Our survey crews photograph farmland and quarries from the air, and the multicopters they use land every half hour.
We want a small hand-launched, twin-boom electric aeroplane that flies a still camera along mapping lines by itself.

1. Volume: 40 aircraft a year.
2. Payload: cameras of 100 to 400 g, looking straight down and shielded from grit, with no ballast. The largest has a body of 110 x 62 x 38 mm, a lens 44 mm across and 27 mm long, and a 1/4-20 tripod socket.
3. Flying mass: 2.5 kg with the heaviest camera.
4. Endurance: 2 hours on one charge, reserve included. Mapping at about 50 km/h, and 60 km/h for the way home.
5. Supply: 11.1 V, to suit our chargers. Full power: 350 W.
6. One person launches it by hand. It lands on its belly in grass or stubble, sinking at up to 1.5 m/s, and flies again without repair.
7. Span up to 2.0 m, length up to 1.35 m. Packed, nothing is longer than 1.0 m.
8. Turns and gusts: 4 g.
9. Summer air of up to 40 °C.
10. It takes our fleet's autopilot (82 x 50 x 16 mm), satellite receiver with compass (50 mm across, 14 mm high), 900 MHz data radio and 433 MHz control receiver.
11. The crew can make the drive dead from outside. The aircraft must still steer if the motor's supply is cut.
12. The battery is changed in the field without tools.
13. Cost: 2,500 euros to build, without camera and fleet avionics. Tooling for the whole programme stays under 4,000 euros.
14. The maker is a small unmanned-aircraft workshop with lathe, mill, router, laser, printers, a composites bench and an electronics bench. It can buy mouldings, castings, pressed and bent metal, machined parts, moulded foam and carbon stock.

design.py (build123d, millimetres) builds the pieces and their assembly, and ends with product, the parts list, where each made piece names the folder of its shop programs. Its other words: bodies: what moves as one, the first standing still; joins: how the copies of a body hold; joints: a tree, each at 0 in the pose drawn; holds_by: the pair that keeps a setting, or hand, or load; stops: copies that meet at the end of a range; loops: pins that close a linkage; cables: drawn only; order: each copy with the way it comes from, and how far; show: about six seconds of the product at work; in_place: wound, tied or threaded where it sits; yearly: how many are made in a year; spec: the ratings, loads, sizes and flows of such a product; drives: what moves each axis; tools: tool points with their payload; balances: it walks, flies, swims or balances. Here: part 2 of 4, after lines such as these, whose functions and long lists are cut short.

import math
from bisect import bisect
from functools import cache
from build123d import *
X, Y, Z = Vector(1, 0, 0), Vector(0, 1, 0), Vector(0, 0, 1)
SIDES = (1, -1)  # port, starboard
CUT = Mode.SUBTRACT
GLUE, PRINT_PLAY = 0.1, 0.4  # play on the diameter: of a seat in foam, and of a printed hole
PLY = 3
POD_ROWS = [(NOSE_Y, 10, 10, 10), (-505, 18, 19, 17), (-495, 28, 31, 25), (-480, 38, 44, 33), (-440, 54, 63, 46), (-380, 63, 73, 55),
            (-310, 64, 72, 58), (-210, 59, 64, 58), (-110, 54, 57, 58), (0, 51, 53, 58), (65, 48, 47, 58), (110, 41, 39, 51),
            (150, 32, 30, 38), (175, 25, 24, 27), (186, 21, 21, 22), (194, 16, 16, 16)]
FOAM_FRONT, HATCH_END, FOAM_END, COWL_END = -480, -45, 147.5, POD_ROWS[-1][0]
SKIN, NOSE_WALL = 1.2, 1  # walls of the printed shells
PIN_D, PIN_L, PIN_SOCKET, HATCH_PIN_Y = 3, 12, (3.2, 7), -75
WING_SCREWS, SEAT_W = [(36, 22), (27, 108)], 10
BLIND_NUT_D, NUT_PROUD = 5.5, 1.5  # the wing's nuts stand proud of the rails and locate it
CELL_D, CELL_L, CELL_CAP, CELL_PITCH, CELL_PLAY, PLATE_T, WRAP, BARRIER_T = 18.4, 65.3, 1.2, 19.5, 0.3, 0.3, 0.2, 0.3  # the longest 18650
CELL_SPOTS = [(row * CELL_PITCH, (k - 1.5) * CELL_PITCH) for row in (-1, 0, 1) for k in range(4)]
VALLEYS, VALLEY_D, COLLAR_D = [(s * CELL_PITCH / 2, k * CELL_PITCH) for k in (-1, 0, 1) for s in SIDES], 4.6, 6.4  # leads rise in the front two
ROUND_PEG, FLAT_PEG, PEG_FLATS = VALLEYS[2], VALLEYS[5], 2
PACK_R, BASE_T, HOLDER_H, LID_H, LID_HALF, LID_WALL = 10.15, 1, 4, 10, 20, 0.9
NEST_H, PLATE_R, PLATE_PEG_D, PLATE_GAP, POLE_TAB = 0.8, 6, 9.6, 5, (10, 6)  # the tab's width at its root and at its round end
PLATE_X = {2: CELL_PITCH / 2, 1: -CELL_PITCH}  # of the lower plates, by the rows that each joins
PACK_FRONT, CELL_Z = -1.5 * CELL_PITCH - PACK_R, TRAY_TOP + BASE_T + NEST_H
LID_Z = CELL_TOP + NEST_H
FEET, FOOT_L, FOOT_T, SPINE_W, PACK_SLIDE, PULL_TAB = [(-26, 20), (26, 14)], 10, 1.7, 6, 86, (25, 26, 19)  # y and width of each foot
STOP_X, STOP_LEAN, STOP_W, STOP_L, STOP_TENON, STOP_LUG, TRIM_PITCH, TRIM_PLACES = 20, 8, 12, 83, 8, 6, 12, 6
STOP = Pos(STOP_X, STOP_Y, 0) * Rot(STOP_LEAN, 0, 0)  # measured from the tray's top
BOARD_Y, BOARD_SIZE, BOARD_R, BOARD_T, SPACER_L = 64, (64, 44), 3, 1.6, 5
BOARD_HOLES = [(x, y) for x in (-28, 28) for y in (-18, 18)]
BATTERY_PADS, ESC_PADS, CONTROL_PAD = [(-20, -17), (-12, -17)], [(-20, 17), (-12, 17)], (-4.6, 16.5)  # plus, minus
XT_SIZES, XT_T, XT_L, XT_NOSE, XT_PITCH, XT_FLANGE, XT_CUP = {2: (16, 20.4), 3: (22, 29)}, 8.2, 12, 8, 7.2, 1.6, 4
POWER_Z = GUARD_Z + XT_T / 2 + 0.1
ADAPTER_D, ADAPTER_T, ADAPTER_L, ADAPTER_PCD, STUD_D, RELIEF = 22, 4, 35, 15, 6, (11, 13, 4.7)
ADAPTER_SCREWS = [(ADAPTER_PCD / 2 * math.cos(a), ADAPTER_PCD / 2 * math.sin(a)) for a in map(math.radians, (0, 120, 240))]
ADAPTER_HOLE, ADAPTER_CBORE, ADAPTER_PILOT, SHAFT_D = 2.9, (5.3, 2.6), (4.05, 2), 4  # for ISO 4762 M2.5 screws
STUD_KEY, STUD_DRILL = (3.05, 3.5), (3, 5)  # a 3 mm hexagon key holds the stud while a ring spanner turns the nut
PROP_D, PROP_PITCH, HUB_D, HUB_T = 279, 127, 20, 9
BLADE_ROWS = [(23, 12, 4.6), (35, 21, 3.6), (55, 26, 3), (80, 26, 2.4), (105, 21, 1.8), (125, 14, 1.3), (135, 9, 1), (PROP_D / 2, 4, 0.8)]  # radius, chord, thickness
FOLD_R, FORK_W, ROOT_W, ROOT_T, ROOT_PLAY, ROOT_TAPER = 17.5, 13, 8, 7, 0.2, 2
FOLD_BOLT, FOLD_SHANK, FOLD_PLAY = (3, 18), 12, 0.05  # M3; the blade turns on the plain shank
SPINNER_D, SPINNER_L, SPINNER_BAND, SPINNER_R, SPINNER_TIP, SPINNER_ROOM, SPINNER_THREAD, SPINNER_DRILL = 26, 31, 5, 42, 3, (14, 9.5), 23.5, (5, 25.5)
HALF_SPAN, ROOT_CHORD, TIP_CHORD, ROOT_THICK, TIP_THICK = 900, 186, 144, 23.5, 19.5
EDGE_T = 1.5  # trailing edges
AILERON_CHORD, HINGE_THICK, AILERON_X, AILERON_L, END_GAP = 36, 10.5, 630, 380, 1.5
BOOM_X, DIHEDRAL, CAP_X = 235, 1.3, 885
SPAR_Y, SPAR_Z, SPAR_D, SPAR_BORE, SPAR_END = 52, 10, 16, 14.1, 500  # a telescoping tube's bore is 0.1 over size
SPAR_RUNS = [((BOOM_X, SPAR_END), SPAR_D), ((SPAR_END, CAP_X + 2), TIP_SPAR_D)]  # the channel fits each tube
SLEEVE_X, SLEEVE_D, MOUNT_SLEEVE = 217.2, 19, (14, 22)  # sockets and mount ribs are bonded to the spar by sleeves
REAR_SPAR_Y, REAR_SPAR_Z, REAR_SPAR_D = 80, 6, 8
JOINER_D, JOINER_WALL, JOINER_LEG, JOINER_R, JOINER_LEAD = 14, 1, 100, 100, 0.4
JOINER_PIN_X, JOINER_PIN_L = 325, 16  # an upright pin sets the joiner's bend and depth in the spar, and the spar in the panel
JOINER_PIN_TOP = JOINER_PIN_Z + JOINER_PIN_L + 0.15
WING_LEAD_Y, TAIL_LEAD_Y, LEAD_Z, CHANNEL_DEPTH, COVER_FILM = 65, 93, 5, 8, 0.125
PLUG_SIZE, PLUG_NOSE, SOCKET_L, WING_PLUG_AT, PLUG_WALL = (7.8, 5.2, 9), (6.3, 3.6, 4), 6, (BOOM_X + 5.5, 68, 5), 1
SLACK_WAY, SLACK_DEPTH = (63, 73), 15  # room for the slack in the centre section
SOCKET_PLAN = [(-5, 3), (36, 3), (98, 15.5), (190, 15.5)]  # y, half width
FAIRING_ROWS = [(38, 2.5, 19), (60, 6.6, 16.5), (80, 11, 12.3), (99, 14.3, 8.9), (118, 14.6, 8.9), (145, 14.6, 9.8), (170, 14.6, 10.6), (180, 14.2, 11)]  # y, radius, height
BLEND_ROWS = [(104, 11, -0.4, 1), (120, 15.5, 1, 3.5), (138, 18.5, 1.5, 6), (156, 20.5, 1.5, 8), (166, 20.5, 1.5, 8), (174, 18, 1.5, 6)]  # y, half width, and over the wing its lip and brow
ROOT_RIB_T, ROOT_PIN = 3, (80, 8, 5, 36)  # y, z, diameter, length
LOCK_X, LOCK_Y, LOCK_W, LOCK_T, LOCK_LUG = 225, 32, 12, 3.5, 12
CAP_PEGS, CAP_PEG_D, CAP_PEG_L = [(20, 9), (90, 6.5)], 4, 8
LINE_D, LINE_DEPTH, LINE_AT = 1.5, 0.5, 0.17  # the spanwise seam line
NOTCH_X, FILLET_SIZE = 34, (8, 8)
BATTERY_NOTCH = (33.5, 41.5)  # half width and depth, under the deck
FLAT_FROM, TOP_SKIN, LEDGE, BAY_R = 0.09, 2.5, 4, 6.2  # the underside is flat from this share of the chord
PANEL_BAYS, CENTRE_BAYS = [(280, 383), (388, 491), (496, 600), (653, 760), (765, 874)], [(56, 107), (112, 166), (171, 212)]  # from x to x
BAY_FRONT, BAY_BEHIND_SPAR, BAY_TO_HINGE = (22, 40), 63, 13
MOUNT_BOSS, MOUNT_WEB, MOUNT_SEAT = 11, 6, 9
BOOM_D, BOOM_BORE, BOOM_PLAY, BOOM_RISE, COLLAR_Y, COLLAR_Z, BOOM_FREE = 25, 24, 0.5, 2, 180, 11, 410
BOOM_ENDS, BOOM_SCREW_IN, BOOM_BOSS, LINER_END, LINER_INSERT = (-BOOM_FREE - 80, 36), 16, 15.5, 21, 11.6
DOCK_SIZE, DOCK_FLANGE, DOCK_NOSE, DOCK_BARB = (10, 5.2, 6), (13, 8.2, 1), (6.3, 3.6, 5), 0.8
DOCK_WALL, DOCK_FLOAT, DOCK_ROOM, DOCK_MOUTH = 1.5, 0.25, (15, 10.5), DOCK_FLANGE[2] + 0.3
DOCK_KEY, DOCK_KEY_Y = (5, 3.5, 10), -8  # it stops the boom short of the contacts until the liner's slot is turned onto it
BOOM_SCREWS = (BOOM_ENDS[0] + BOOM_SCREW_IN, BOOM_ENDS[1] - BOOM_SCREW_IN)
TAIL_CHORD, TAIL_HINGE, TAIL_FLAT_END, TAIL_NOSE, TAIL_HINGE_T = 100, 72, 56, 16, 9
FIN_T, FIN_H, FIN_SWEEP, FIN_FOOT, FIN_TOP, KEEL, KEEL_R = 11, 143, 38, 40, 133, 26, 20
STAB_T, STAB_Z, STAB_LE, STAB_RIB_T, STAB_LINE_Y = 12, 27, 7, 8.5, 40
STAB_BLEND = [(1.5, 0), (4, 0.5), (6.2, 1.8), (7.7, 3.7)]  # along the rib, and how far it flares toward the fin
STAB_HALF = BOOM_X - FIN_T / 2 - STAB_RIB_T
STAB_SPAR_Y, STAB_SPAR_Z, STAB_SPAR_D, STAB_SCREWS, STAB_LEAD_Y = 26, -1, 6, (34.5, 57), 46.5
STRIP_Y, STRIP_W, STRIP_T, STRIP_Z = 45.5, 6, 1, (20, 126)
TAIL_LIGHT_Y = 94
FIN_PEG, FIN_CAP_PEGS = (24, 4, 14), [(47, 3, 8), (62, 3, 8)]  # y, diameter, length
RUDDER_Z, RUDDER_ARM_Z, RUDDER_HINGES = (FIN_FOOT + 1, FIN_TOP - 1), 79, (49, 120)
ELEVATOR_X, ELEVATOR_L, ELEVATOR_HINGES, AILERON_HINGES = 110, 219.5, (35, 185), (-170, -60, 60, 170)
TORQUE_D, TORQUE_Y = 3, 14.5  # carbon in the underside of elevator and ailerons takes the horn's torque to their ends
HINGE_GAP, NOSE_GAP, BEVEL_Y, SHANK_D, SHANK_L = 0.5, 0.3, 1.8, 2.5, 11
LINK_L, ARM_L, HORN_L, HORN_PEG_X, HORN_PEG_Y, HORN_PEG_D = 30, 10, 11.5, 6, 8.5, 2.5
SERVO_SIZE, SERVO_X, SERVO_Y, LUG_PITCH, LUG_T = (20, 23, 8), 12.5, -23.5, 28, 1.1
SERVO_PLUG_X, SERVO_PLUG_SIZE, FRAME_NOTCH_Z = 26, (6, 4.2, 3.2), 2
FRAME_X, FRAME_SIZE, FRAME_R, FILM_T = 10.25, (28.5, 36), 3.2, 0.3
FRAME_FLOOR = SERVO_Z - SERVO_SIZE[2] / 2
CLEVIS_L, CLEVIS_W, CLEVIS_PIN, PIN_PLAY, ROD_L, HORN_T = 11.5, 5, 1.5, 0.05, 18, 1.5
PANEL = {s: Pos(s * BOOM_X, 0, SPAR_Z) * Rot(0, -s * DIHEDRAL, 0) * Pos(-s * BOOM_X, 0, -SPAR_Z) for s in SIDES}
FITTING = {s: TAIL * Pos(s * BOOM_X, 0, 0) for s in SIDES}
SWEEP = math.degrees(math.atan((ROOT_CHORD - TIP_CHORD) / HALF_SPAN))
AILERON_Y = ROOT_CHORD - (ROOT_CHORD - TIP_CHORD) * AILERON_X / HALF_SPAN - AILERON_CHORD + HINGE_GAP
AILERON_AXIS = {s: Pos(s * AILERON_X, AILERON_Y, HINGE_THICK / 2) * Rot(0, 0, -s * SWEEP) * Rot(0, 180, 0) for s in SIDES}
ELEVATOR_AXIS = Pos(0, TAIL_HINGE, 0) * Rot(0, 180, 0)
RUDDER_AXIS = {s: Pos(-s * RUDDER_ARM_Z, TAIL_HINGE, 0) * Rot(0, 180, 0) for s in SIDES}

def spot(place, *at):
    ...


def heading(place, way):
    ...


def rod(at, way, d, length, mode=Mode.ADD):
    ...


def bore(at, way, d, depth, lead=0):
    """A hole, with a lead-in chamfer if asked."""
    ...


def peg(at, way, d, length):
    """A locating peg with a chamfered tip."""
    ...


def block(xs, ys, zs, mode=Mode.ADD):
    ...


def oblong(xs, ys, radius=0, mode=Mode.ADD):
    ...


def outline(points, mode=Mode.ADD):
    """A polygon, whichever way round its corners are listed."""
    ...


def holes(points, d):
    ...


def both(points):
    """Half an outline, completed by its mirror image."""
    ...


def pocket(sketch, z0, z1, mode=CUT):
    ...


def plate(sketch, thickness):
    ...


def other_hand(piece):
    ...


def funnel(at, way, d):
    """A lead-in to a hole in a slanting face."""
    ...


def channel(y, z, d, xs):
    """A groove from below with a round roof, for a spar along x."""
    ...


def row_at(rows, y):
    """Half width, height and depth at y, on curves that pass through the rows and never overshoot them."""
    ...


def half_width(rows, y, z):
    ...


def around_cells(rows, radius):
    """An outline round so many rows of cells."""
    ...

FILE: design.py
def plate_plan(rows, grow=0.0):
    """The pole plate's tab ends in the front valley, and the series plate keeps clear of it; the plates on top are turned half round."""
    (root, tip), (x, y) = POLE_TAB, VALLEYS[1]
    x -= PLATE_X[rows]
    with BuildSketch() as plan:
        add(around_cells(rows, PLATE_R + grow))
        if rows > 1:
            holes([(x, y)], tip + 2 * (PLATE_GAP - grow))
            holes([(0, 0), (0, CELL_PITCH)], PLATE_PEG_D + PRINT_PLAY - 2 * grow)  # round the holder's pegs
        else:
            outline((at, y + s * (width / 2 + grow)) for s, at, width in ((-1, 0, root), (-1, x, tip), (1, x, tip), (1, 0, root)))
            with Locations((x, y)):
                Circle(tip / 2 + grow)
    return plan.sketch


def cell_plate(rows):
    """Its lead is soldered on in a valley between the cells."""
    with BuildSketch() as plan:
        add(plate_plan(rows))
        with GridLocations(CELL_PITCH, CELL_PITCH, rows, 4):
            SlotOverall(6, 1, rotation=90, mode=CUT)  # slits lead the welding current through the cell's cap
    return plate(plan.sketch, PLATE_T)


def make_series_plate():
    return cell_plate(2)


def make_pole_plate():
    return cell_plate(1)


def cell_holder(inner, way, rows):
    """Keeps cells, leads and plates apart. Over the plus ends of `rows` a lip lies between the can's shoulder and the plate."""
    outer = HOLDER_H - inner
    with BuildSketch() as ribs:
        add(around_cells(3, PACK_R))
        for joined_rows, x in PLATE_X.items():
            add(plate_plan(joined_rows, PRINT_PLAY / 2).moved(Rot(0, 0, 180 * (outer > inner)) * Pos(x, 0, 0)), mode=CUT)
        holes(VALLEYS, VALLEY_D)
    with BuildPart() as part:
        pocket(around_cells(3, PACK_R), 0, HOLDER_H, Mode.ADD)
        for x, y in CELL_SPOTS:
            bore((x, y, inner), way, CELL_D + CELL_PLAY, HOLDER_H - CELL_CAP * (round(x / CELL_PITCH) in rows))
        with BuildSketch():
            with Locations(*CELL_SPOTS):
                Circle(6.5)
            with Locations(*VALLEYS):
                Circle(VALLEY_D / 2)
        extrude(amount=HOLDER_H, mode=CUT)
        pocket(ribs.sketch, outer, outer + way.Z * NEST_H, Mode.ADD)
    return part.part


def make_lower_cell_holder():
    return cell_holder(HOLDER_H, -Z, [0])


def make_upper_cell_holder():
    width, length, finger = PULL_TAB
    with BuildPart() as part:
        add(cell_holder(0, Z, [-1, 1]))
        with BuildSketch() as tab:  # the battery is drawn out by this ring
            oblong((-width / 2, width / 2), (PACK_FRONT - length, PACK_FRONT))
            fillet(tab.vertices().group_by(Axis.Y)[0], width / 2 - 0.5)
            holes([(0, PACK_FRONT - length + width / 2)], finger)
        extrude(amount=HOLDER_H)
        for x, y in VALLEYS[:2]:  # collars take the leads through the barrier
            rod((x, y, HOLDER_H + NEST_H), Z, COLLAR_D, BARRIER_T)
            bore((x, y, 0), Z, VALLEY_D, 2 * HOLDER_H)
    return part.part


def make_battery_barrier():
    with BuildSketch() as plan:
        add(around_cells(3, 9))
        oblong([s * XT_SIZES[3][0] / 2 for s in SIDES], (PACK_FRONT + 0.3, 0), 1)  # a tongue under the power socket
        holes(VALLEYS[:2], COLLAR_D + PRINT_PLAY)
        holes(VALLEYS[4:], VALLEY_D)  # for the links from the upper plates
    return plate(plan.sketch, BARRIER_T)


def make_battery_base():
    under = -PLY - 0.3
    lug = [STOP_X + s * (STOP_W / 2 + 1) for s in SIDES]
    with BuildPart() as part:
        pocket(around_cells(3, PACK_R), 0, BASE_T, Mode.ADD)
        block(lug, (PACK_FRONT - 1, PACK_FRONT + 5), (0, BASE_T))
        for x, y in (ROUND_PEG, FLAT_PEG):
            peg((x, y, BASE_T), Z, VALLEY_D - PRINT_PLAY, HOLDER_H)
        with BuildSketch(Plane((*FLAT_PEG, BASE_T), x_dir=Vector(ROUND_PEG) - Vector(FLAT_PEG), z_dir=Z)):
            with GridLocations(PEG_FLATS + VALLEY_D, 0, 2, 1):
                Rectangle(VALLEY_D, VALLEY_D)
        extrude(amount=HOLDER_H, mode=CUT)
        block(lug, (PACK_FRONT - 7, PACK_FRONT - 0.2), (0, STOP_LUG + 1))
        with Locations(STOP):
            Box(STOP_TENON + PRINT_PLAY, PLY + 0.3, 30, mode=CUT)
        with Locations(STOP * Pos(0, 0, STOP_LUG + 2)):
            Box(2 * STOP_W, 12, 4, mode=CUT)
        block((-SPINE_W / 2, SPINE_W / 2), (FEET[0][0] - FOOT_L / 2, FEET[1][0] + FOOT_L / 2), (under, 0))
        for y, width in FEET:  # the front foot is the wider, so that it passes over the rear one's keyhole
            with BuildSketch(Plane.YZ):
                outline((y + s * along, under - down) for s, along, down in ((-1, FOOT_L / 2, 0), (1, FOOT_L / 2 - 2, 0), (1, FOOT_L / 2, 0.7), (1, FOOT_L / 2, FOOT_T), (-1, FOOT_L / 2, FOOT_T)))
            extrude(amount=width / 2, both=True)
    return part.part


def make_battery_lid():
    def body(inset):
        with BuildPart() as solid:
            pocket(around_cells(3, PACK_R - inset), 0, LID_H - inset, Mode.ADD)
            with BuildSketch(Plane.XZ):
                outline(both([(LID_HALF + LID_H - 1.4 * inset, 0), (LID_HALF - 1 - 1.4 * inset, LID_H + 1)]))
            extrude(amount=50, both=True, mode=Mode.INTERSECT)
        return solid.part

    (width, pitch), z = XT_SIZES[3], POWER_Z - LID_Z
    with BuildPart() as part:
        add(body(0))
        add(body(LID_WALL), mode=CUT)
        for s in SIDES:
            rod((s * pitch / 2, PACK_FRONT, z), Y, 5, 7)
            bore((s * pitch / 2, PACK_FRONT, z), Y, 1.8, 6)
        block([s * (width + PRINT_PLAY) / 2 for s in SIDES], (PACK_FRONT - 1, PACK_FRONT + 2), (0, z + (XT_T + PRINT_PLAY) / 2), CUT)
    return part.part


def make_power_board():
    with BuildSketch() as plan:
        RectangleRounded(*BOARD_SIZE, BOARD_R)
        holes(BOARD_HOLES, 3.2)
        holes(BATTERY_PADS + ESC_PADS, 2.85)  # for 2.5 mm2 wire
        holes([CONTROL_PAD], 1.6)  # for 0.75 mm2 wire
    return plate(plan.sketch, BOARD_T)


# ======== Propeller

def make_propeller_adapter():
    r, start, end, neck = STUD_D / 2, *RELIEF
    with BuildPart() as part:
        with BuildSketch(Plane.XZ):
            outline([(0, 0), (ADAPTER_D / 2, 0), (ADAPTER_D / 2, ADAPTER_T - 0.3), (ADAPTER_D / 2 - 0.3, ADAPTER_T), (r, ADAPTER_T), (r, start), (neck / 2, start),
                     (neck / 2, end), (r, end), (r, ADAPTER_L - 0.7), (r - 0.7, ADAPTER_L), (0, ADAPTER_L)])
        revolve()
        bore((0, 0, 0), Z, *ADAPTER_PILOT)  # pilot on the motor's shaft
        bore((0, 0, ADAPTER_L), -Z, *STUD_DRILL)
        with BuildSketch(Plane.XY.offset(ADAPTER_L)):
            RegularPolygon(STUD_KEY[0] / 2, 6, major_radius=False)
        extrude(amount=-STUD_KEY[1], mode=CUT)
        with Locations(*((x, y, ADAPTER_T) for x, y in ADAPTER_SCREWS)):
            CounterBoreHole(ADAPTER_HOLE / 2, ADAPTER_CBORE[0] / 2, ADAPTER_CBORE[1], ADAPTER_T)
    return part.part


def make_spinner():
    r = SPINNER_D / 2
    with BuildPart() as part:
        with BuildSketch(Plane.XZ):
            with BuildLine():
                Polyline((SPINNER_TIP / 2, SPINNER_L), (0, SPINNER_L), (0, 0), (r, 0), (r, SPINNER_BAND))
                RadiusArc((r, SPINNER_BAND), (SPINNER_TIP / 2, SPINNER_L), -SPINNER_R)
            make_face()
        revolve()
        bore((0, 0, 0), Z, *SPINNER_ROOM, lead=0.5)  # room for the lock nut
        bore((0, 0, 0), Z, STUD_D, SPINNER_THREAD)  # M6
        bore((0, 0, 0), Z, *SPINNER_DRILL)
    return part.part


def make_propeller():
    """The hub, with a fork for each blade."""
    with BuildPart() as part:
        with BuildSketch(Plane.YZ):
            with Locations((0, HUB_T / 2)):
                SlotCenterToCenter(2 * FOLD_R, HUB_T)
            holes([(s * FOLD_R, HUB_T / 2) for s in SIDES], FOLD_BOLT[0] + FOLD_PLAY)
        extrude(amount=FORK_W / 2, both=True)
        with PolarLocations(FOLD_R, 2, 90), Locations((-ROOT_T / 2 - ROOT_PLAY, 0, 0)):
            Box(HUB_T, ROOT_W + ROOT_PLAY, HUB_T, align=(Align.MIN, Align.CENTER, Align.MIN), mode=CUT)
        rod((0, 0, 0), Z, HUB_D, HUB_T)
        bore((0, 0, 0), Z, STUD_D + 0.05, HUB_T)
    return part.part


def make_propeller_blade():
    """Its hinge is the x axis; it points along y, and folds toward z."""
    r, neck, cuff = ROOT_T / 2, BLADE_ROWS[0][0] - FOLD_R, BLADE_ROWS[1][0] - FOLD_R
    sections = []
    for radius, width, thick in BLADE_ROWS:
        angle = min(math.degrees(math.atan(PROP_PITCH / (2 * math.pi * radius))), 32)
        sections.append(Pos(0, radius - FOLD_R, 0) * Rot(0, -angle, 0) * Rot(90, 0, 0) * Wire([Edge.make_ellipse(width / 2, thick / 2)]))
    with BuildPart() as part:
        with BuildSketch(Plane.YZ):  # the root: an eye with a square heel
            Circle(r)
            outline([(-r, 0), (-r, -r), (neck, -r), (neck, r), (0, r)])
            holes([(0, 0)], FOLD_BOLT[0] + FOLD_PLAY)
        extrude(amount=ROOT_W / 2, both=True)
        for y, size in ((neck, (ROOT_W, ROOT_T)), (cuff, (ROOT_TAPER, ROOT_TAPER))):  # it tapers into the blade
            with BuildSketch(Plane.XZ.offset(-y)):
                Rectangle(*size)
        loft()
        add(Solid.make_loft(sections))
    return part.part


# ======== Wing

def chord(x):
    return ROOT_CHORD - (ROOT_CHORD - TIP_CHORD) * abs(x) / HALF_SPAN


def thick(x):
    return ROOT_THICK - (ROOT_THICK - TIP_THICK) * abs(x) / HALF_SPAN


def wedge_height(x, y):
    return EDGE_T + (chord(x) - y) * (HINGE_THICK - EDGE_T) / AILERON_CHORD


def curve(x, *points):
    return Edge.make_bezier(*((x, y, z) for y, z in points))


def upper_curves(x):
    """From the leading edge over the crest to the trailing edge."""
    c, t = chord(x), thick(x)
    hinge = c - AILERON_CHORD
    return [curve(x, (0, 0.3 * t), (0, 0.63 * t), (0.11 * c, t), (0.3 * c, t)),
            curve(x, (0.3 * c, t), (0.48 * c, t), (hinge - 24, wedge_height(x, hinge - 24)), (hinge, HINGE_THICK)),
            Edge.make_line((x, hinge, HINGE_THICK), (x, c, EDGE_T))]


def lower_curve(x):
    c, t = chord(x), thick(x)
    return curve(x, (0, 0.3 * t), (0, 0.1 * t), (FLAT_FROM / 3 * c, 0), (FLAT_FROM * c, 0))


def aerofoil(x):
    c = chord(x)
    return Wire([*upper_curves(x), Edge.make_line((x, c, EDGE_T), (x, c, 0)), Edge.make_line((x, c, 0), (x, FLAT_FROM * c, 0)), lower_curve(x).reversed()])


@cache
def wing_body(*stations):
    return Solid.make_loft([aerofoil(x) for x in stations], ruled=True)


@cache
def top_line(x):
    return [edge @ (k / 40) for edge in upper_curves(x)[:2] for k in range(41)]


def bay(xs, ys):
    """A lightening bay, as deep as the top skin allows, in half millimetres."""
    outer = max(map(abs, xs))
    height = min(p.Z for p in top_line(outer) if ys[0] - 1 < p.Y < ys[1] + 1)
    with BuildSketch() as plan:
        oblong(xs, ys, BAY_R)
    return plan.sketch, math.floor(2 * (height - TOP_SKIN)) / 2


def stepped_bay(xs, front):
    """A bay whose floor follows the wing's back in steps."""
    rear = math.floor(chord(max(map(abs, xs))) - AILERON_CHORD - BAY_TO_HINGE)
    return [bay(xs, (front, end)) for end in range(rear, rear - 42, -14) if end - front > 2 * BAY_R + 1]


def socket_side(side, shift=0.0):
    """The socket's inboard (-1) or outboard (1) face, in plan."""
    return [(BOOM_X + side * half + shift, y) for y, half in SOCKET_PLAN]


def socket_half(y):
    (y0, front), (y1, rear) = SOCKET_PLAN[1:3]
    return front + (rear - front) * (y - y0) / (y1 - y0)


def strip_between(inner, outer):
    with BuildSketch() as plan:
        outline(inner + outer[::-1])
    return plan.sketch


def straight(x):
    return [(x, SOCKET_PLAN[0][0]), (x, SOCKET_PLAN[-1][0])]


def centre_plan():
    with BuildSketch() as plan:
        outline(both(socket_side(-1)))
        oblong((-NOTCH_X, NOTCH_X), (FOAM_END - 0.3, 250), mode=CUT)
        fillet([v for v in plan.vertices() if abs(v.Y - FOAM_END) < 1], 2.6)
        oblong((-BATTERY_NOTCH[0], BATTERY_NOTCH[0]), (-20, BATTERY_NOTCH[1]), mode=CUT)
    return plan.sketch


def mount_x(y):
    (x0, y0), (x1, y1) = WING_SCREWS
    return x0 + (x1 - x0) * (y - y0) / (y1 - y0)


def mount_plan(side, grow=0.0):
    front, rear = ((side * x, y) for x, y in WING_SCREWS)
    with BuildSketch() as plan:
        SlotCenterPoint(((front[0] + rear[0]) / 2, (front[1] + rear[1]) / 2), rear, MOUNT_WEB + grow)
        with Locations(front, rear):
            Circle((MOUNT_BOSS + grow) / 2)
        with Locations((side * mount_x(SPAR_Y), SPAR_Y)):
            RectangleRounded(*(size + grow for size in MOUNT_SLEEVE), 3 + grow / 2)
    return plan.sketch


def centre_pockets():
    """What is cut into the centre section from below: plans and depths.."""
    with BuildSketch() as wing_leads:
        oblong((-BOOM_X - 5, BOOM_X + 5), SLACK_WAY)
    with BuildSketch() as tail_leads:
        oblong((-BOOM_X - 5, BOOM_X + 5), (TAIL_LEAD_Y - 3, TAIL_LEAD_Y + 3))
    with BuildSketch() as sleeves:
        for s in SIDES:
            oblong((s * (SLEEVE_X - 3.2), s * (BOOM_X + 5)), (SPAR_Y - SLEEVE_D / 2 - 0.2, SPAR_Y + SLEEVE_D / 2 + 0.2), 3)
    with BuildSketch() as lugs:
        for s in SIDES:
            oblong((s * (LOCK_X - 6.1), s * (BOOM_X + 5)), (LOCK_Y - LOCK_W / 2 - 1.1, LOCK_Y + LOCK_W / 2 + 1.1), 3)
    with BuildSketch() as well:
        oblong((-16, 16), (WING_LEAD_Y - 2, FOAM_END), 4)
        oblong((-20.5, 20.5), (FOAM_END - 8.5, FOAM_END + 17), 4)  # clears the motor's nuts and lets the air through
    through = ROOT_THICK + 0.3
    return [(wing_leads.sketch, SLACK_DEPTH), (tail_leads.sketch, CHANNEL_DEPTH), (lugs.sketch, LOCK_LUG), (sleeves.sketch, SPAR_Z + SLEEVE_D / 2 + 0.2),
            (well.sketch, through), *((mount_plan(s, 2 * GLUE), through) for s in SIDES)]


def centre_bays():
    spans = [(s * a, s * b) for s in SIDES for a, b in CENTRE_BAYS]
    return [cut for xs in spans for cut in (bay(xs, BAY_FRONT), *stepped_bay(xs, TAIL_LEAD_Y - 6))]


def make_centre_section():
    span = (-BOOM_X, BOOM_X)
    with BuildPart() as part:
        add(wing_body(-BOOM_X, 0, BOOM_X))
        pocket(centre_plan(), -1, 30, Mode.INTERSECT)
        for plan, depth in centre_pockets() + centre_bays():
            pocket(plan, -1, depth)
        for y, z, d in ((SPAR_Y, SPAR_Z, SPAR_D), (REAR_SPAR_Y, REAR_SPAR_Z, REAR_SPAR_D)):
            extrude(channel(y, z, d, span), 2 * BOOM_X, dir=X, mode=CUT)
    return part.part


def make_centre_cover():
    front, rear, outer = BAY_FRONT[0] - LEDGE, 136, CENTRE_BAYS[-1][1] + LEDGE
    with BuildSketch() as plan:
        outline([*((round(row_at(POD_ROWS, y)[0] + 0.5, 1), y) for y in (front, 65, 100, rear)), (outer, rear), (outer, front)])
        fillet(plan.vertices(), 3.2)
    return plate(plan.sketch, COVER_FILM)


def make_port_mount_rib():
    with BuildPart() as part:
        add(wing_body(0, BOOM_X))
        pocket(mount_plan(1), -1, 30, Mode.INTERSECT)
        for y, z, d, width in ((SPAR_Y, SPAR_Z, SPAR_D, MOUNT_SLEEVE[0]), (REAR_SPAR_Y, REAR_SPAR_Z, REAR_SPAR_D, MOUNT_WEB)):
            bore((0, y, z), X, d + PRINT_PLAY, 60)
            for s in SIDES:
                funnel((mount_x(y) + s * width / 2, y, z), -X * s, d + PRINT_PLAY)
        for y in (sum(SLACK_WAY) / 2, TAIL_LEAD_Y):  # the harness is laid in from below
            extrude(channel(y, LEAD_Z, 6, (0, 60)), 60, dir=X, mode=CUT)
        for x, y in WING_SCREWS:
            bore((x, y, 0), Z, BLIND_NUT_D + PRINT_PLAY, NUT_PROUD + 0.5, lead=0.4)
            bore((x, y, 0), Z, 4.5, MOUNT_SEAT)
            bore((x, y, MOUNT_SEAT), Z, 8, 20)
    return part.part

def make_starboard_mount_rib():
    return other_hand(make_port_mount_rib())


def make_port_root_fairing():
    """A fillet between the deck and the wing."""
    nose, back, _ = upper_curves(row_at(POD_ROWS, SPAR_Y)[0])
    track = [(Vector(0, 0, 0.5), Z), (Vector(0, 0, 3.5), Z), *((nose @ t, nose % t) for t in (0, 0.05, 0.1, 0.17, 0.27, 0.4, 0.55, 0.75)), *((back @ (k / 8), back % (k / 8)) for k in range(9))]
    sections = []
    for at, along in track:
        def corner(lift, out):
            y, z = at.Y - along.Z * lift, at.Z + along.Y * lift
            return Vector(half_width(POD_ROWS, y, z) + out, y, z)

        width, height = FILLET_SIZE
        low, middle, high = (corner(lift, 0.05) for lift in (0.2, height / 2, height))
        toe, lip, brow = low + X * width, corner(1, 0) + X * width, high + X * 0.9
        sections.append(Wire([Edge.make_line(low, toe), Edge.make_line(toe, lip), Edge.make_bezier(lip, corner(2.4, 2.8), brow), Edge.make_line(brow, high), Edge.make_spline([high, middle, low])]))
    with BuildPart() as part:
        add(Solid.make_loft(sections))
    return part.part


def make_starboard_root_fairing():
    return other_hand(make_port_root_fairing())


def panel_plan():
    with BuildSketch() as plan:
        add(strip_between(socket_side(1, ROOT_RIB_T), straight(CAP_X)))
        with Locations(Pos(AILERON_X, AILERON_Y) * Rot(0, 0, -SWEEP) * Pos(0, 50 - HINGE_GAP)):
            RectangleRounded(AILERON_L + 2 * END_GAP, 100, 2.6, mode=CUT)
    return plan.sketch


def servo_pocket(axis, side):
    """The pocket for a servo frame, under the hinge frame `axis`."""
    at, aft = spot(axis, side * FRAME_X, SERVO_Y), heading(axis, Y)
    with BuildSketch() as plan:
        with Locations((at.X, at.Y)):
            RectangleRounded(FRAME_SIZE[0] + 2 * GLUE, FRAME_SIZE[1] + 2 * GLUE, FRAME_R + GLUE, rotation=-math.degrees(math.atan2(aft.X, aft.Y)))
    return plan.sketch


BRANCH_X, BRANCH_Y = AILERON_X - 42, AILERON_Y + SERVO_Y + 1  # where the aileron servo's lead turns forward


def panel_pockets():
    """What is cut into the port panel from below: plans and depths.."""
    with BuildSketch() as leads:
        oblong((BOOM_X, CAP_X + 5), (WING_LEAD_Y - 2, WING_LEAD_Y + 2))
        oblong((BRANCH_X, AILERON_X - 20), (BRANCH_Y - 4, BRANCH_Y + 4), 1.9)
    (x, y, z), wall = WING_PLUG_AT, PLUG_WALL + PRINT_PLAY
    with BuildSketch() as plug:
        oblong((BOOM_X, x + PLUG_SIZE[2] + 8), (y - PLUG_SIZE[0] / 2 - wall, y + PLUG_SIZE[0] / 2 + wall), 2.6)
    return [(leads.sketch, CHANNEL_DEPTH - 1), (plug.sketch, z + PLUG_SIZE[1] / 2 + wall), (servo_pocket(AILERON_AXIS[1], 1), HINGE_THICK / 2 - FRAME_FLOOR)]


def panel_bays():
    return [cut for xs in PANEL_BAYS for cut in (bay(xs, BAY_FRONT), *stepped_bay(xs, BAY_BEHIND_SPAR))]


def panel_line():
    """The ends of the axis of the groove that runs along the top of the panel."""
    return [Vector(upper_curves(x)[1].position_at(LINE_AT)) + Z * (LINE_D / 2 - LINE_DEPTH) for x in (BOOM_X, CAP_X + 2)]


def panel_holes():
    """Holes in the port panel's edges: mouth, direction, diameter, depth.."""
    y, z, d, length = ROOT_PIN
    axis = AILERON_AXIS[1]
    return [(Vector(BOOM_X + 12, y, z), X, d + GLUE, length - 9),
            *((Vector(CAP_X, y, z), -X, CAP_PEG_D + GLUE, CAP_PEG_L + 1) for y, z in CAP_PEGS),
            *((spot(axis, x, -HINGE_GAP), heading(axis, -Y), SHANK_D + GLUE, SHANK_L) for x in AILERON_HINGES)]


def make_port_panel():
    start, end = panel_line()
    with BuildPart() as part:
        add(wing_body(BOOM_X, CAP_X + 2))
        pocket(panel_plan(), -1, 30, Mode.INTERSECT)
        for plan, depth in panel_pockets() + panel_bays():
            pocket(plan, -1, depth)
        for xs, d in SPAR_RUNS:
            extrude(channel(SPAR_Y, SPAR_Z, d, xs), xs[1] - xs[0], dir=X, mode=CUT)
        with Locations((SPAR_END, SPAR_Y, SPAR_Z)):  # the wider run has a round end
            Sphere(SPAR_D / 2, rotation=(0, 90, 0), mode=CUT)
        bore((SPAR_END, SPAR_Y, SPAR_Z), -Z, SPAR_D, SPAR_Z)
        bore((JOINER_PIN_X, SPAR_Y, SPAR_Z), Z, PIN_D + GLUE, JOINER_PIN_TOP - SPAR_Z)
        bore(start, end - start, LINE_D, (end - start).length)
        for hole in panel_holes():
            bore(*hole)
    return part.part


def make_starboard_panel():
    return other_hand(make_port_panel())


def make_panel_cover():
    def rear(x):
        return x, chord(x) - AILERON_CHORD - BAY_TO_HINGE + LEDGE

    front, root = BAY_FRONT[0] - LEDGE, socket_side(1, 1)[1:3]  # it laps onto the root rib
    with BuildSketch() as plan:
        outline([(root[0][0], front), *root, rear(root[1][0]), rear(CAP_X), (CAP_X, front)])
        oblong((PANEL_BAYS[2][1] + 3, AILERON_X + 7), (AILERON_Y + SERVO_Y - 21, ROOT_CHORD), mode=CUT)
        fillet(plan.vertices(), 3.2)
    return plate(plan.sketch, COVER_FILM)


def lock_tab(grow):
    with BuildSketch() as plan:
        oblong((LOCK_X - 5.5 - grow, BOOM_X + 5), (LOCK_Y - LOCK_W / 2 + 1 - grow, LOCK_Y + LOCK_W / 2 - 1 + grow), 3)
    return plan.sketch


def wing_plug(side):
    """The mouth of a panel's plug, with z outward."""
    x, y, z = WING_PLUG_AT
    return Plane((side * x, y, z), x_dir=Y, z_dir=X * side).location


def boom_end(side, rear):
    """An end of a boom in its fitting's frame, with z along its inside and y toward its screw."""
    return Plane(Y * BOOM_ENDS[rear], x_dir=Z * side if rear else X, z_dir=-Y if rear else Y).location


def plug_seat(place):
    """A seat for a plug whose mouth lies at `place`, and a way for its leads between two shoulders."""
    width, height, length = PLUG_SIZE
    with Locations(place):
        Box(width + PRINT_PLAY, height + PRINT_PLAY, 2 * length, mode=CUT)
        Box(width - 2, height + PRINT_PLAY, 2 * length + 4, mode=CUT)


def make_port_root_rib():
    y, z, d, _ = ROOT_PIN
    with BuildPart() as part:
        add(wing_body(BOOM_X, CAP_X))
        pocket(strip_between(socket_side(1), socket_side(1, ROOT_RIB_T)), -1, 30, Mode.INTERSECT)
        pocket(lock_tab(0), 0, LOCK_T, Mode.ADD)
        bore((LOCK_X, LOCK_Y, 0), Z, 3 + PRINT_PLAY, LOCK_T)
        for at, size in (((SPAR_Y, SPAR_Z), SPAR_D), ((y, z), d)):
            bore((BOOM_X, *at), X, size + PRINT_PLAY, 30)
        (x, y, z), wall = WING_PLUG_AT, PLUG_WALL + PRINT_PLAY / 2
        block((x + 5.2, x + PLUG_SIZE[2] + wall), (y - PLUG_SIZE[0] / 2 - wall, y + PLUG_SIZE[0] / 2 + wall), (0, z + PLUG_SIZE[1] / 2 + wall))
        plug_seat(wing_plug(1))
    return part.part


def make_starboard_root_rib():
    return other_hand(make_port_root_rib())


def boom_seat(place, mouth, end, screw, side):
    """A boom's bore along y, with all its play away from the screw, and the screw's boss on that side.."""
    way = heading(place, Y * math.copysign(1, end - mouth))
    out = heading(place, side)
    rod(spot(place, 0, screw), out, 9, BOOM_BOSS)
    bore(spot(place, 0, mouth) - way * 0.6 - out * BOOM_PLAY / 2, way, BOOM_D + BOOM_PLAY, abs(end - mouth) + 0.6, lead=1)
    bore(spot(place, 0, screw), out, 3 + PRINT_PLAY, BOOM_BOSS)


def dock(place):
    """In the floor of a boom's bore: the cut-out for its receptacle, and the key.."""
    width, depth, height = DOCK_KEY
    with Locations(place):
        Box(*(size + 2 * DOCK_FLOAT for size in DOCK_SIZE[:2]), 4 * DOCK_WALL, mode=CUT)
    with Locations(place * Pos(0, DOCK_KEY_Y, 0)):
        key = Box(width, depth, height, align=(Align.CENTER, Align.CENTER, Align.MIN), mode=Mode.PRIVATE)
    add(key.chamfer(1.2, None, key.faces().sort_by(Axis(place.position, heading(place, Z)))[-1].edges()))


def make_boom_liner():
    start, outside, wall = DOCK_MOUTH, BOOM_BORE - PRINT_PLAY, 0.9
    (width, depth, _), slot = DOCK_KEY, DOCK_KEY_Y + BOOM_PLAY / 2
    with BuildPart() as part:
        rod((0, 0, start), Z, outside, LINER_END - start)
        chamfer(part.edges().sort_by(Axis.Z)[-1], 0.3)
        bore((0, 0, start + 1), Z, outside - 2 * wall, LINER_END)
        with BuildSketch(Plane.XY.offset(start)):  # a frame for the plug; the leads pass it before their contacts go into the plug
            Rectangle(*(size + PRINT_PLAY + 2 * wall for size in PLUG_SIZE[:2]))
        extrude(amount=PLUG_SIZE[2] + SKIN)
        plug_seat(Pos(0, 0, start))
        with Locations((0, slot, start)):  # the key's slot clocks the boom, and leaves it its play toward the screw
            Box(width + PRINT_PLAY, depth + BOOM_PLAY + PRINT_PLAY, 3, mode=CUT)
        rod((0, LINER_INSERT - 0.55, BOOM_SCREW_IN), -Y, 8, 5.5)
        bore((0, outside / 2, BOOM_SCREW_IN), -Y, 4, 7)  # heat-set insert
    return part.part


def socket_blend():
    """Flares the port socket's fairing into the wing; its lips lie just over the centre section and the panel."""
    sections, gap = [], 0.25
    for y, half, lip, brow in BLEND_ROWS:
        top = min(top_line(BOOM_X), key=lambda p: abs(p.Y - y))
        base = min(wedge_height(BOOM_X, y), top.Z) if y < chord(BOOM_X) - AILERON_CHORD else wedge_height(BOOM_X, y)
        _, r, high = min(FAIRING_ROWS, key=lambda row: abs(row[0] - y))
        waist = math.sqrt(r * r - (base + brow - high) ** 2) - 0.6
        right, left = (Edge.make_bezier(*((BOOM_X + s * x, y, base + z) for x, z in ((half, lip), (waist + 0.3 * (half - waist), lip + 0.15 * brow), (waist, brow)))) for s in SIDES)
        foot = Wire.make_polygon([left @ 0, *((BOOM_X + s * half, y, base - 1.2) for s in (-1, 1)), right @ 0], close=False)
        sections.append(Wire([*foot.edges(), right, Edge.make_line(right @ 1, left @ 1), left.reversed()]))
    with BuildPart() as part:
        add(Solid.make_loft(sections))
        for s, place in ((1, PANEL[1]), (-1, Location())):
            with BuildPart(mode=Mode.PRIVATE) as wing:
                add(wing_body(BOOM_X - 30, BOOM_X + 30).moved(Pos(0, 0, gap)))
                pocket(strip_between(socket_side(s, -s * gap), straight(BOOM_X + s * 28)), -1, 30, Mode.INTERSECT)
            add(wing.part.moved(place), mode=CUT)
    return part.part


def make_port_socket():
    y, z, d, _ = ROOT_PIN
    outward, floor = heading(PANEL[1], X), FITTING[1] * boom_end(1, False)
    with BuildPart() as part:
        add(wing_body(BOOM_X - 20, BOOM_X + 20))
        pocket(strip_between(socket_side(-1), straight(BOOM_X + 30)), -1, 30, Mode.INTERSECT)
        extrude(strip_between(socket_side(1), straight(BOOM_X + 40)).moved(PANEL[1]), 40, dir=heading(PANEL[1], Z), both=True, mode=CUT)
        add(Solid.make_loft([Wire.make_circle(r, Plane((BOOM_X, at, high), x_dir=-Z, z_dir=Y)) for at, r, high in FAIRING_ROWS]))
        add(socket_blend())
        with BuildSketch(Plane.XY.offset(LOCK_T)):  # lug for the panel's lock screw
            oblong((LOCK_X - 6, BOOM_X + 1), (LOCK_Y - LOCK_W / 2 - 1, LOCK_Y + LOCK_W / 2 + 1), 3)
        extrude(amount=LOCK_LUG - LOCK_T)
        extrude(lock_tab(0.3).moved(PANEL[1] * Pos(0, 0, LOCK_T)), 9, dir=heading(PANEL[1], -Z), mode=CUT)
        boom_seat(FITTING[1], -BOOM_FREE, BOOM_ENDS[0], BOOM_SCREWS[0], -Z)
        dock(floor)
        bore(spot(floor, 0, 0, -DOCK_WALL), heading(floor, -Z), *DOCK_ROOM)
        bore((BOOM_X + 2, TAIL_LEAD_Y, LEAD_Z + 1), -X, 10, 30)  # the tail's leads pass here
        with Locations(PANEL[1] * wing_plug(1)):  # and the panel's harness socket here
            Box(PLUG_SIZE[0] + 2.4, PLUG_SIZE[1] + 2.4, 60, mode=CUT)
        rod((SLEEVE_X, SPAR_Y, SPAR_Z), X, SLEEVE_D, BOOM_X - SLEEVE_X)
        bore((SLEEVE_X, SPAR_Y, SPAR_Z), X, SPAR_D + PRINT_PLAY, BOOM_X - 1 - SLEEVE_X, lead=0.5)
        bore(spot(PANEL[1], BOOM_X - 2, SPAR_Y, SPAR_Z), outward, SPAR_D + PRINT_PLAY + 0.2, 30)
        bore((BOOM_X - 2, REAR_SPAR_Y, REAR_SPAR_Z), -X, REAR_SPAR_D + PRINT_PLAY, 30)
        funnel((BOOM_X - socket_half(REAR_SPAR_Y), REAR_SPAR_Y, REAR_SPAR_Z), X, REAR_SPAR_D + PRINT_PLAY)
        bore(spot(PANEL[1], BOOM_X + 1, y, z), outward, d + PRINT_PLAY, 30)
        funnel(spot(PANEL[1], BOOM_X + socket_half(y), y, z), -outward, d + PRINT_PLAY)
        bore(spot(PANEL[1], LOCK_X, LOCK_Y, LOCK_T - 1), heading(PANEL[1], Z), 4, 7.5)  # heat-set insert
    return part.part


def make_starboard_socket():
    return other_hand(make_port_socket())


JOINER_STRAIGHT = JOINER_LEG - JOINER_R * math.tan(math.radians(DIHEDRAL / 2))


def make_wing_joiner():
    with BuildPart() as part:
        with BuildLine(Plane.XZ) as path:
            first = Line((-JOINER_LEG, 0), (JOINER_STRAIGHT - JOINER_LEG, 0))
            bend = JernArc((JOINER_STRAIGHT - JOINER_LEG, 0), (1, 0), JOINER_R, DIHEDRAL)
            PolarLine(bend @ 1, JOINER_STRAIGHT, DIHEDRAL)
        with BuildSketch(Plane.YZ.offset(-JOINER_LEG)):
            Circle(JOINER_D / 2)
            Circle(JOINER_D / 2 - JOINER_WALL, mode=CUT)
        sweep(path=path.line)
        chamfer([e for e in part.edges().filter_by(GeomType.CIRCLE) if e.radius > JOINER_D / 2 - 0.1 and abs(e.arc_center.X) > JOINER_LEG - 1], JOINER_LEAD)
        leg = Rot(0, -DIHEDRAL, 0)
        bore(spot(leg, JOINER_PIN_X - BOOM_X), heading(leg, Z), PIN_D + GLUE, JOINER_D)
    return part.part


def tip_body(c, t, span):
    """The wing's section, closing toward the tip."""
    sections, hinge = [], c - AILERON_CHORD
    for out, height, back in ((0, 1, 0), (0.27, 0.92, 0.5), (0.53, 0.73, 2), (0.8, 0.44, 4), (1, 0.16, 7)):
        x, h, rear = out * span, t * height, EDGE_T + (HINGE_THICK - EDGE_T) * (height - 0.1) / 0.9
        nose = [curve(x, (FLAT_FROM * c + back, 0), (FLAT_FROM / 3 * c + back, 0), (back, 0.1 * h), (back, 0.3 * h)),
                curve(x, (back, 0.3 * h), (back, 0.63 * h), (0.11 * c + back, h), (0.3 * c, h)),
                curve(x, (0.3 * c, h), (0.48 * c, h), (hinge - 24, rear + (rear - EDGE_T) * 24 / AILERON_CHORD), (hinge, rear))]
        sections.append(Wire([*nose, *Wire.make_polygon([(x, hinge, rear), (x, c, EDGE_T), (x, c, 0), nose[0] @ 0], close=False).edges()]))
    return Solid.make_loft(sections)


def make_port_tip_cap():
    c, t, span, light = chord(CAP_X), thick(CAP_X), HALF_SPAN - CAP_X, (WING_LEAD_Y, LEAD_Z - 0.5)
    with BuildPart() as room:
        add(tip_body(c - 26, t - 2.5 * SKIN, span - 3).moved(Pos(CAP_X - 0.5, 2.5, SKIN)))
        for y, z in (*CAP_PEGS, light):
            block((CAP_X - 1, HALF_SPAN), (y - 3, y + 3), (0, z + 3.2), CUT)
    with BuildPart() as part:
        add(tip_body(c, t, span).moved(Pos(CAP_X, 0, 0)))
        add(room.part, mode=CUT)
        for y, z in CAP_PEGS:
            peg((CAP_X, y, z), -X, CAP_PEG_D, CAP_PEG_L)
        bore((CAP_X, *light), X, 3.8 + PRINT_PLAY, 9)  # navigation light
        bore((CAP_X, *light), X, 3 + PRINT_PLAY, 20)
    return part.part


def make_starboard_tip_cap():
    return other_hand(make_port_tip_cap())


# ======== Tail: flat-sided sections with a round nose, drawn with the span along x

def fin_edge(z):
    return FIN_SWEEP * z / FIN_H


def slab_curves(x, edge, thickness, side):
    """One side of a tail section, from the leading edge to the hinge."""
    h, end = side * thickness / 2, TAIL_HINGE - HINGE_GAP
    return [curve(x, (edge, 0), (edge, 0.55 * h), (edge + 7, h), (edge + TAIL_NOSE, h)),
            Edge.make_line((x, edge + TAIL_NOSE, h), (x, TAIL_FLAT_END, h)),
            Edge.make_line((x, TAIL_FLAT_END, h), (x, end, h * min(TAIL_HINGE_T / thickness, 0.85)))]


def slab(x, edge, thickness, whole=False):
    """A tail section, to the hinge or over the whole chord."""
    upper, lower = (slab_curves(x, edge, thickness, side) for side in SIDES)
    tail = [(x, TAIL_CHORD, s * EDGE_T / 2) for s in SIDES] if whole else []
    return Wire([*upper, *Wire.make_polygon([upper[-1] @ 1, *tail, lower[-1] @ 1], close=False).edges(), *(e.reversed() for e in lower[::-1])])


def hinge_holes(xs):
    return [(Vector(x, TAIL_HINGE - HINGE_GAP, 0), -Y, SHANK_D + GLUE, SHANK_L) for x in xs]


def stab_pockets(side):
    """What is cut into a stabiliser half from below: plans and depths.."""
    cuts = [(servo_pocket(ELEVATOR_AXIS, 1), STAB_T / 2 - FRAME_FLOOR)]
    with BuildSketch() as lead:
        oblong((-STAB_HALF - 5, -20), (STAB_LEAD_Y - 2, STAB_LEAD_Y + 4.5))
    return cuts + [(lead.sketch, STAB_T / 2 + 1.5)] * (side < 0)


def stab_half(side):
    ends = sorted((0, side * STAB_HALF))
    with BuildPart() as part:
        extrude(Face(slab(ends[0], STAB_LE, STAB_T)), STAB_HALF, dir=X)
        for plan, depth in stab_pockets(side):
            pocket(plan, -STAB_T, depth - STAB_T / 2)
        extrude(channel(STAB_SPAR_Y, STAB_SPAR_Z, STAB_SPAR_D, ends), STAB_HALF, dir=X, mode=CUT)
        bore((ends[0], STAB_LINE_Y, STAB_T / 2 + LINE_D / 2 - LINE_DEPTH), X, LINE_D, STAB_HALF)
        bore((0, 0, STAB_T / 2 + LINE_D / 2 - LINE_DEPTH), Y, LINE_D, TAIL_HINGE)  # the seam between the halves
        for hole in hinge_holes(side * x for x in ELEVATOR_HINGES):
            bore(*hole)
    return part.part


def make_port_stabiliser():
    return stab_half(1)


def make_starboard_stabiliser():
    return stab_half(-1)


def make_stabiliser_cover():
    with BuildSketch() as plan:
        oblong((30, STAB_HALF), (STAB_LE + TAIL_NOSE - 2, TAIL_FLAT_END), 3.2)
    return plate(plan.sketch, COVER_FILM)


def make_stabiliser_rib():
    with BuildPart() as part:
        blend = [slab(x, STAB_LE - 1, STAB_T + 2 + 2 * flare, whole=True) for x, flare in STAB_BLEND]
        add(Solid.make_loft(blend))
        extrude(Face(blend[0]), STAB_BLEND[0][0], dir=-X)
        extrude(Face(blend[-1]), STAB_RIB_T - STAB_BLEND[-1][0], dir=X)
        with BuildSketch(Plane.YZ):  # the spar's seat is a slot, so that the rib fits either end
            with Locations((STAB_SPAR_Y, 0)):
                SlotCenterToCenter(2 * abs(STAB_SPAR_Z), STAB_SPAR_D + PRINT_PLAY, rotation=90)
        extrude(amount=STAB_RIB_T - 2, mode=CUT)
        with Locations((0, STAB_LEAD_Y, 0)):  # the elevator's lead parts at a plug in here
            Box(2 * STAB_RIB_T, *(size + PRINT_PLAY for size in SERVO_PLUG_SIZE[1:]), mode=CUT)
        for y in STAB_SCREWS:
            bore((STAB_RIB_T, y, 0), -X, 2.3, STAB_RIB_T, lead=0.4)
    return part.part


def fin_pockets():
    """What is cut into the starboard fin's inboard side: plans and depths."""
    with BuildSketch() as lead:
        oblong((FIN_FOOT - 5, RUDDER_ARM_Z - 20), (STAB_LEAD_Y - 0.5, STAB_LEAD_Y + 4.5))
    return [(servo_pocket(RUDDER_AXIS[-1], 1), FIN_T / 2 - FRAME_FLOOR), (lead.sketch, FIN_T / 2 + 1.5)]


def strip_plan():
    with BuildSketch() as plan:
        oblong((STRIP_Z[0] - 3.5, STRIP_Z[1] + 3.5), (STRIP_Y - STRIP_W / 2 - GLUE, STRIP_Y + STRIP_W / 2 + GLUE), 3)
    return plan.sketch


def fin_holes():
    """Holes in the starboard fin's edges: mouth, direction, diameter, depth.."""
    return [(Vector(FIN_FOOT, FIN_PEG[0], 0), X, FIN_PEG[1] + GLUE, FIN_PEG[2] + 1),
            *((Vector(FIN_TOP, y, 0), -X, d + GLUE, length + 0.5) for y, d, length in FIN_CAP_PEGS), *hinge_holes(RUDDER_HINGES)]


def make_starboard_fin():
    with BuildPart() as part:
        add(Solid.make_loft([slab(x, fin_edge(x), FIN_T) for x in (FIN_FOOT, FIN_TOP)], ruled=True))
        for plan, depth in fin_pockets():
            pocket(plan, -FIN_T, depth - FIN_T / 2)
        pocket(strip_plan(), FIN_T / 2 - STRIP_T, FIN_T)
        for hole in fin_holes():
            bore(*hole)
    return part.part


def make_port_fin():
    return other_hand(make_starboard_fin())


def make_fin_cap():
    with BuildPart() as part:
        add(Solid.make_loft([slab(x, fin_edge(x) + back, t, whole=True) for x, back, t in ((FIN_TOP, 0, FIN_T), (FIN_H - 4, 0.3, FIN_T - 1.5), (FIN_H, 1.8, FIN_T - 6))]))
        for y, d, length in FIN_CAP_PEGS:
            peg((FIN_TOP, y, 0), -X, d, length)
    return part.part


def tail_fitting(light):
    """The port corner of the tail: boom socket, fairing, keel and the foot of the fin."""
    standing = Rot(0, -90, 0)
    with BuildPart() as part:
        add(Solid.make_loft([standing * slab(z, edge, t, whole=True) for z, edge, t in ((-KEEL - 1, 2, 5), (0, 0, FIN_T), (FIN_FOOT, fin_edge(FIN_FOOT), FIN_T))], ruled=True))
        with BuildSketch(Plane.YZ) as keel:
            outline([(-5, 50), (-5, -KEEL), (45, -KEEL), (TAIL_CHORD + 0.5, 4 - KEEL), (TAIL_CHORD + 0.5, 50)])
            fillet(keel.vertices().filter_by(lambda v: v.X > 90 and v.Y < 0), KEEL_R)
        extrude(amount=10, both=True, mode=Mode.INTERSECT)
        with BuildSketch():
            with BuildLine():
                Polyline((3, TAIL_CHORD - 1), (0, TAIL_CHORD - 1), (0, -8), (14.2, -8), (14.6, -6), (14.6, 34))
                Bezier((14.6, 34), (14.6, 60), (8, 82), (3, TAIL_CHORD - 1))
            make_face()
        revolve(axis=Axis.Y)
        boom_seat(Location(), -8, BOOM_ENDS[1], BOOM_SCREWS[1], -X)
        dock(boom_end(1, True))
        with BuildSketch():  # room for the leads
            outline([(0, BOOM_ENDS[1] + DOCK_WALL), (11.3, BOOM_ENDS[1] + DOCK_WALL), (11.3, 55), (2.5, 90), (0, 90)])
        revolve(axis=Axis.Y, mode=CUT)
        block((-3.5, 3.2), (STAB_LEAD_Y - 5.5, STAB_LEAD_Y + 5.5), (0, FIN_FOOT), CUT)
        bore((0, STAB_LEAD_Y, STAB_Z), -X, 6, 10)
        for y in STAB_SCREWS:
            bore((-FIN_T, y, STAB_Z), X, 2.9 + PRINT_PLAY, 2 * FIN_T)
            bore((FIN_T / 2 - 2.7, y, STAB_Z), X, 6, 5)
        block((FIN_T / 2 - STRIP_T, FIN_T), (STRIP_Y - (STRIP_W + PRINT_PLAY) / 2, STRIP_Y + (STRIP_W + PRINT_PLAY) / 2), (STRIP_Z[0] - PRINT_PLAY, FIN_FOOT), CUT)
        peg((0, FIN_PEG[0], FIN_FOOT), Z, *FIN_PEG[1:])
        if light:  # it goes in from behind, on a lead that is drawn out through its seat
            bore((0, TAIL_LIGHT_Y, 0), Y, 3.8 + PRINT_PLAY, 10)
            bore((0, 85, 0), Y, 3 + PRINT_PLAY, 20)
    return part.part


def make_port_tail_fitting():
    return tail_fitting(light=True)


def make_starboard_tail_fitting():
    return other_hand(tail_fitting(light=False))


# ======== Control surfaces and their linkage

def aileron_section():
    top = lambda y: HINGE_THICK / 2 - wedge_height(0, ROOT_CHORD - AILERON_CHORD + HINGE_GAP + y)
    end = AILERON_CHORD - HINGE_GAP
    return [(NOSE_GAP, 0), (BEVEL_Y, top(BEVEL_Y)), (end, top(end)), (end, HINGE_THICK / 2), (BEVEL_Y, HINGE_THICK / 2)]


def tail_face(y):
    """Half the thickness of elevator and rudder, y behind the hinge."""
    end = TAIL_CHORD - TAIL_HINGE
    return EDGE_T / 2 + (TAIL_HINGE_T - EDGE_T) / 2 * (end - y) / (end + HINGE_GAP)


def tail_section():
    end = TAIL_CHORD - TAIL_HINGE
    return [(NOSE_GAP, 0), (BEVEL_Y, -tail_face(BEVEL_Y)), (end, -tail_face(end)), (end, tail_face(end)), (BEVEL_Y, tail_face(BEVEL_Y))]


SURFACES = {  # section, ends, hinge points, the horn's pegs and the depth of their holes
    "aileron": (aileron_section(), (-AILERON_L / 2, AILERON_L / 2), AILERON_HINGES, (-HORN_PEG_X, HORN_PEG_X), 5.5),
    "elevator half": (tail_section(), (-ELEVATOR_L / 2, ELEVATOR_L / 2), [x - ELEVATOR_X for x in ELEVATOR_HINGES], [s * (ELEVATOR_X - HORN_PEG_X) for s in SIDES], 7),  # it fits either side
    "rudder": (tail_section(), [z - RUDDER_ARM_Z for z in RUDDER_Z], [z - RUDDER_ARM_Z for z in RUDDER_HINGES], (-HORN_PEG_X, HORN_PEG_X), 11)}


def face_lean(name):
    """How steeply the horn's side of a surface falls toward the trailing edge."""
    (y1, z1), (y0, z0) = SURFACES[name][0][3:]
    return math.degrees(math.atan2(z0 - z1, y1 - y0))


def torque_axis(name):
    """The axis of a surface's carbon, with z square to the face above it."""
    y, z = SURFACES[name][0][4]
    return Pos(0, y, z) * Rot(-face_lean(name), 0, 0) * Pos(0, TORQUE_Y - y, -TORQUE_D / 2 - GLUE)


def surface_holes(name):
    _, _, hinges, pegs, depth = SURFACES[name]
    return [*((Vector(x, 0, 0), Y, SHANK_D + GLUE, SHANK_L + HINGE_GAP) for x in hinges),
            *((Vector(x, HORN_PEG_Y, HINGE_THICK / 2), -Z, HORN_PEG_D + GLUE, depth) for x in pegs)]


def surface(name, grooved=False):
    section, (start, end), *_ = SURFACES[name]
    with BuildPart() as part:
        with BuildSketch(Plane.YZ.offset(start)):
            outline(section)
        extrude(amount=end - start)
        if grooved:
            extrude(channel(0, 0, TORQUE_D, (start, end)).moved(torque_axis(name) * Rot(180, 0, 0)), end - start, dir=X, mode=CUT)
        for hole in surface_holes(name):
            bore(*hole)
    return part.part


def make_aileron():
    return surface("aileron", grooved=True)


def make_elevator_half():
    return surface("elevator half", grooved=True)


def make_rudder():
    return surface("rudder")


HORN_HOLE = (Vector(-HORN_T / 2, 0, HORN_L), X, CLEVIS_PIN + PIN_PLAY, 2 * HORN_T)  # drilled to size


def horn(face, peg_length, saddle_on=None):
    """Where the surface has carbon in it, the horn's foot is longer and has a saddle that is bonded to it."""
    front, rear, base = 2.5, TORQUE_Y + (3 if saddle_on else 0), 1.2
    with BuildPart() as part:
        with BuildSketch(Plane.YZ):
            outline([(front, face(front)), (rear, face(rear)), (rear, face(rear) + base), (front, face(front) + base)])
        extrude(amount=HORN_PEG_X + 3, both=True)
        with BuildSketch(Plane.YZ):
            outline([(front, face(front) + 0.5), (rear - 2, face(rear - 2) + 0.5), (1.4, HORN_L + 1.6), (-1.8, HORN_L - 1.2)])
            with Locations((0, HORN_L)):
                Circle(2.2)
        extrude(amount=HORN_T / 2, both=True)
        bore(*HORN_HOLE)
        if saddle_on:
            with Locations(torque_axis(saddle_on) * Pos(0, 0, TORQUE_D / 2)):
                Box(2 * HORN_PEG_X + 6, TORQUE_D - 0.4, 1.6)
            bore(spot(torque_axis(saddle_on), -10), X, TORQUE_D + GLUE / 2, 20)
        for s in SIDES:
            peg((s * HORN_PEG_X, HORN_PEG_Y, face(HORN_PEG_Y)), -Z, HORN_PEG_D, peg_length)
    return part.part


def make_aileron_horn():
    return horn(lambda y: HINGE_THICK / 2, 5, "aileron")


def make_elevator_horn():
    return horn(tail_face, 4.5, "elevator half")


def make_tail_horn():
    return horn(tail_face, 6.5)


LUGS = [(0, s * LUG_PITCH / 2) for s in SIDES]


def make_servo_frame():
    height = SERVO_SIZE[2]
    with BuildPart() as part:
        with BuildSketch():
            RectangleRounded(*FRAME_SIZE, FRAME_R)
            Rectangle(FRAME_SIZE[0] - 3, SERVO_SIZE[1] + 0.4, mode=CUT)
            holes(LUGS, 1.4)
        extrude(amount=height)
        block((-2.7, 2.7), (-LUG_PITCH / 2 - 2.6, LUG_PITCH / 2 + 2.6), ((height - LUG_T) / 2, height), CUT)
        block((-20, 20), (-3, 3), (FRAME_NOTCH_Z, height), CUT)  # the plug lies at either end
    return part.part


def make_servo_cover():
    with BuildSketch() as plan:
        RectangleRounded(FRAME_SIZE[0] + 2, FRAME_SIZE[1], FRAME_R)
        with Locations((-FRAME_X, -LINK_L - SERVO_Y)):
            SlotOverall(17, 5.6, rotation=90, mode=CUT)
    return plate(plan.sketch, FILM_T)



def make_servo_case():
    """Drawn about the output shaft's axis."""
    middle = SERVO_Y + LINK_L
    with BuildPart() as part:
        with Locations((SERVO_X, middle)):
            Box(*SERVO_SIZE)
        fillet(part.edges().filter_by(Axis.X), 0.8)
        with BuildSketch(Plane.XY.offset(-LUG_T / 2)):
            with Locations((FRAME_X, middle)):
                SlotOverall(LUG_PITCH + 4.8, 5, rotation=90)
            holes([(FRAME_X, middle + y) for _, y in LUGS], 1.9)
        extrude(amount=LUG_T)
        bore((0, 0, 0), X, 4.06, 7)
    return part.part


def make_servo_output():
    with BuildPart() as part:
        with BuildSketch(Plane.YZ):
            outline([(-2.8, 0), (2.8, 0), (2, ARM_L), (-2, ARM_L)])
            with Locations((0, ARM_L)):
                Circle(2)
            holes([(0, ARM_L)], CLEVIS_PIN + PIN_PLAY)
        extrude(amount=0.8, both=True)
        rod((-1.5, 0, 0), X, 6, 3.9)
        rod((-2.2, 0, 0), X, 4, 9)
    return part.part


def make_clevis():
    with BuildPart() as part:
        with BuildSketch(Plane.YZ):
            with Locations((2, 0)):
                SlotOverall(8, 4)
        extrude(amount=CLEVIS_W / 2, both=True)
        rod((0, 4, 0), Y, 3.8, CLEVIS_L - 4)
        block((-0.9, 0.9), (-3, 4.5), (-3, 3), CUT)
        bore((-CLEVIS_W, 0, 0), X, CLEVIS_PIN + 0.02, 2 * CLEVIS_W)
        bore((0, CLEVIS_L, 0), -Y, 2, 6.5)
    return part.part
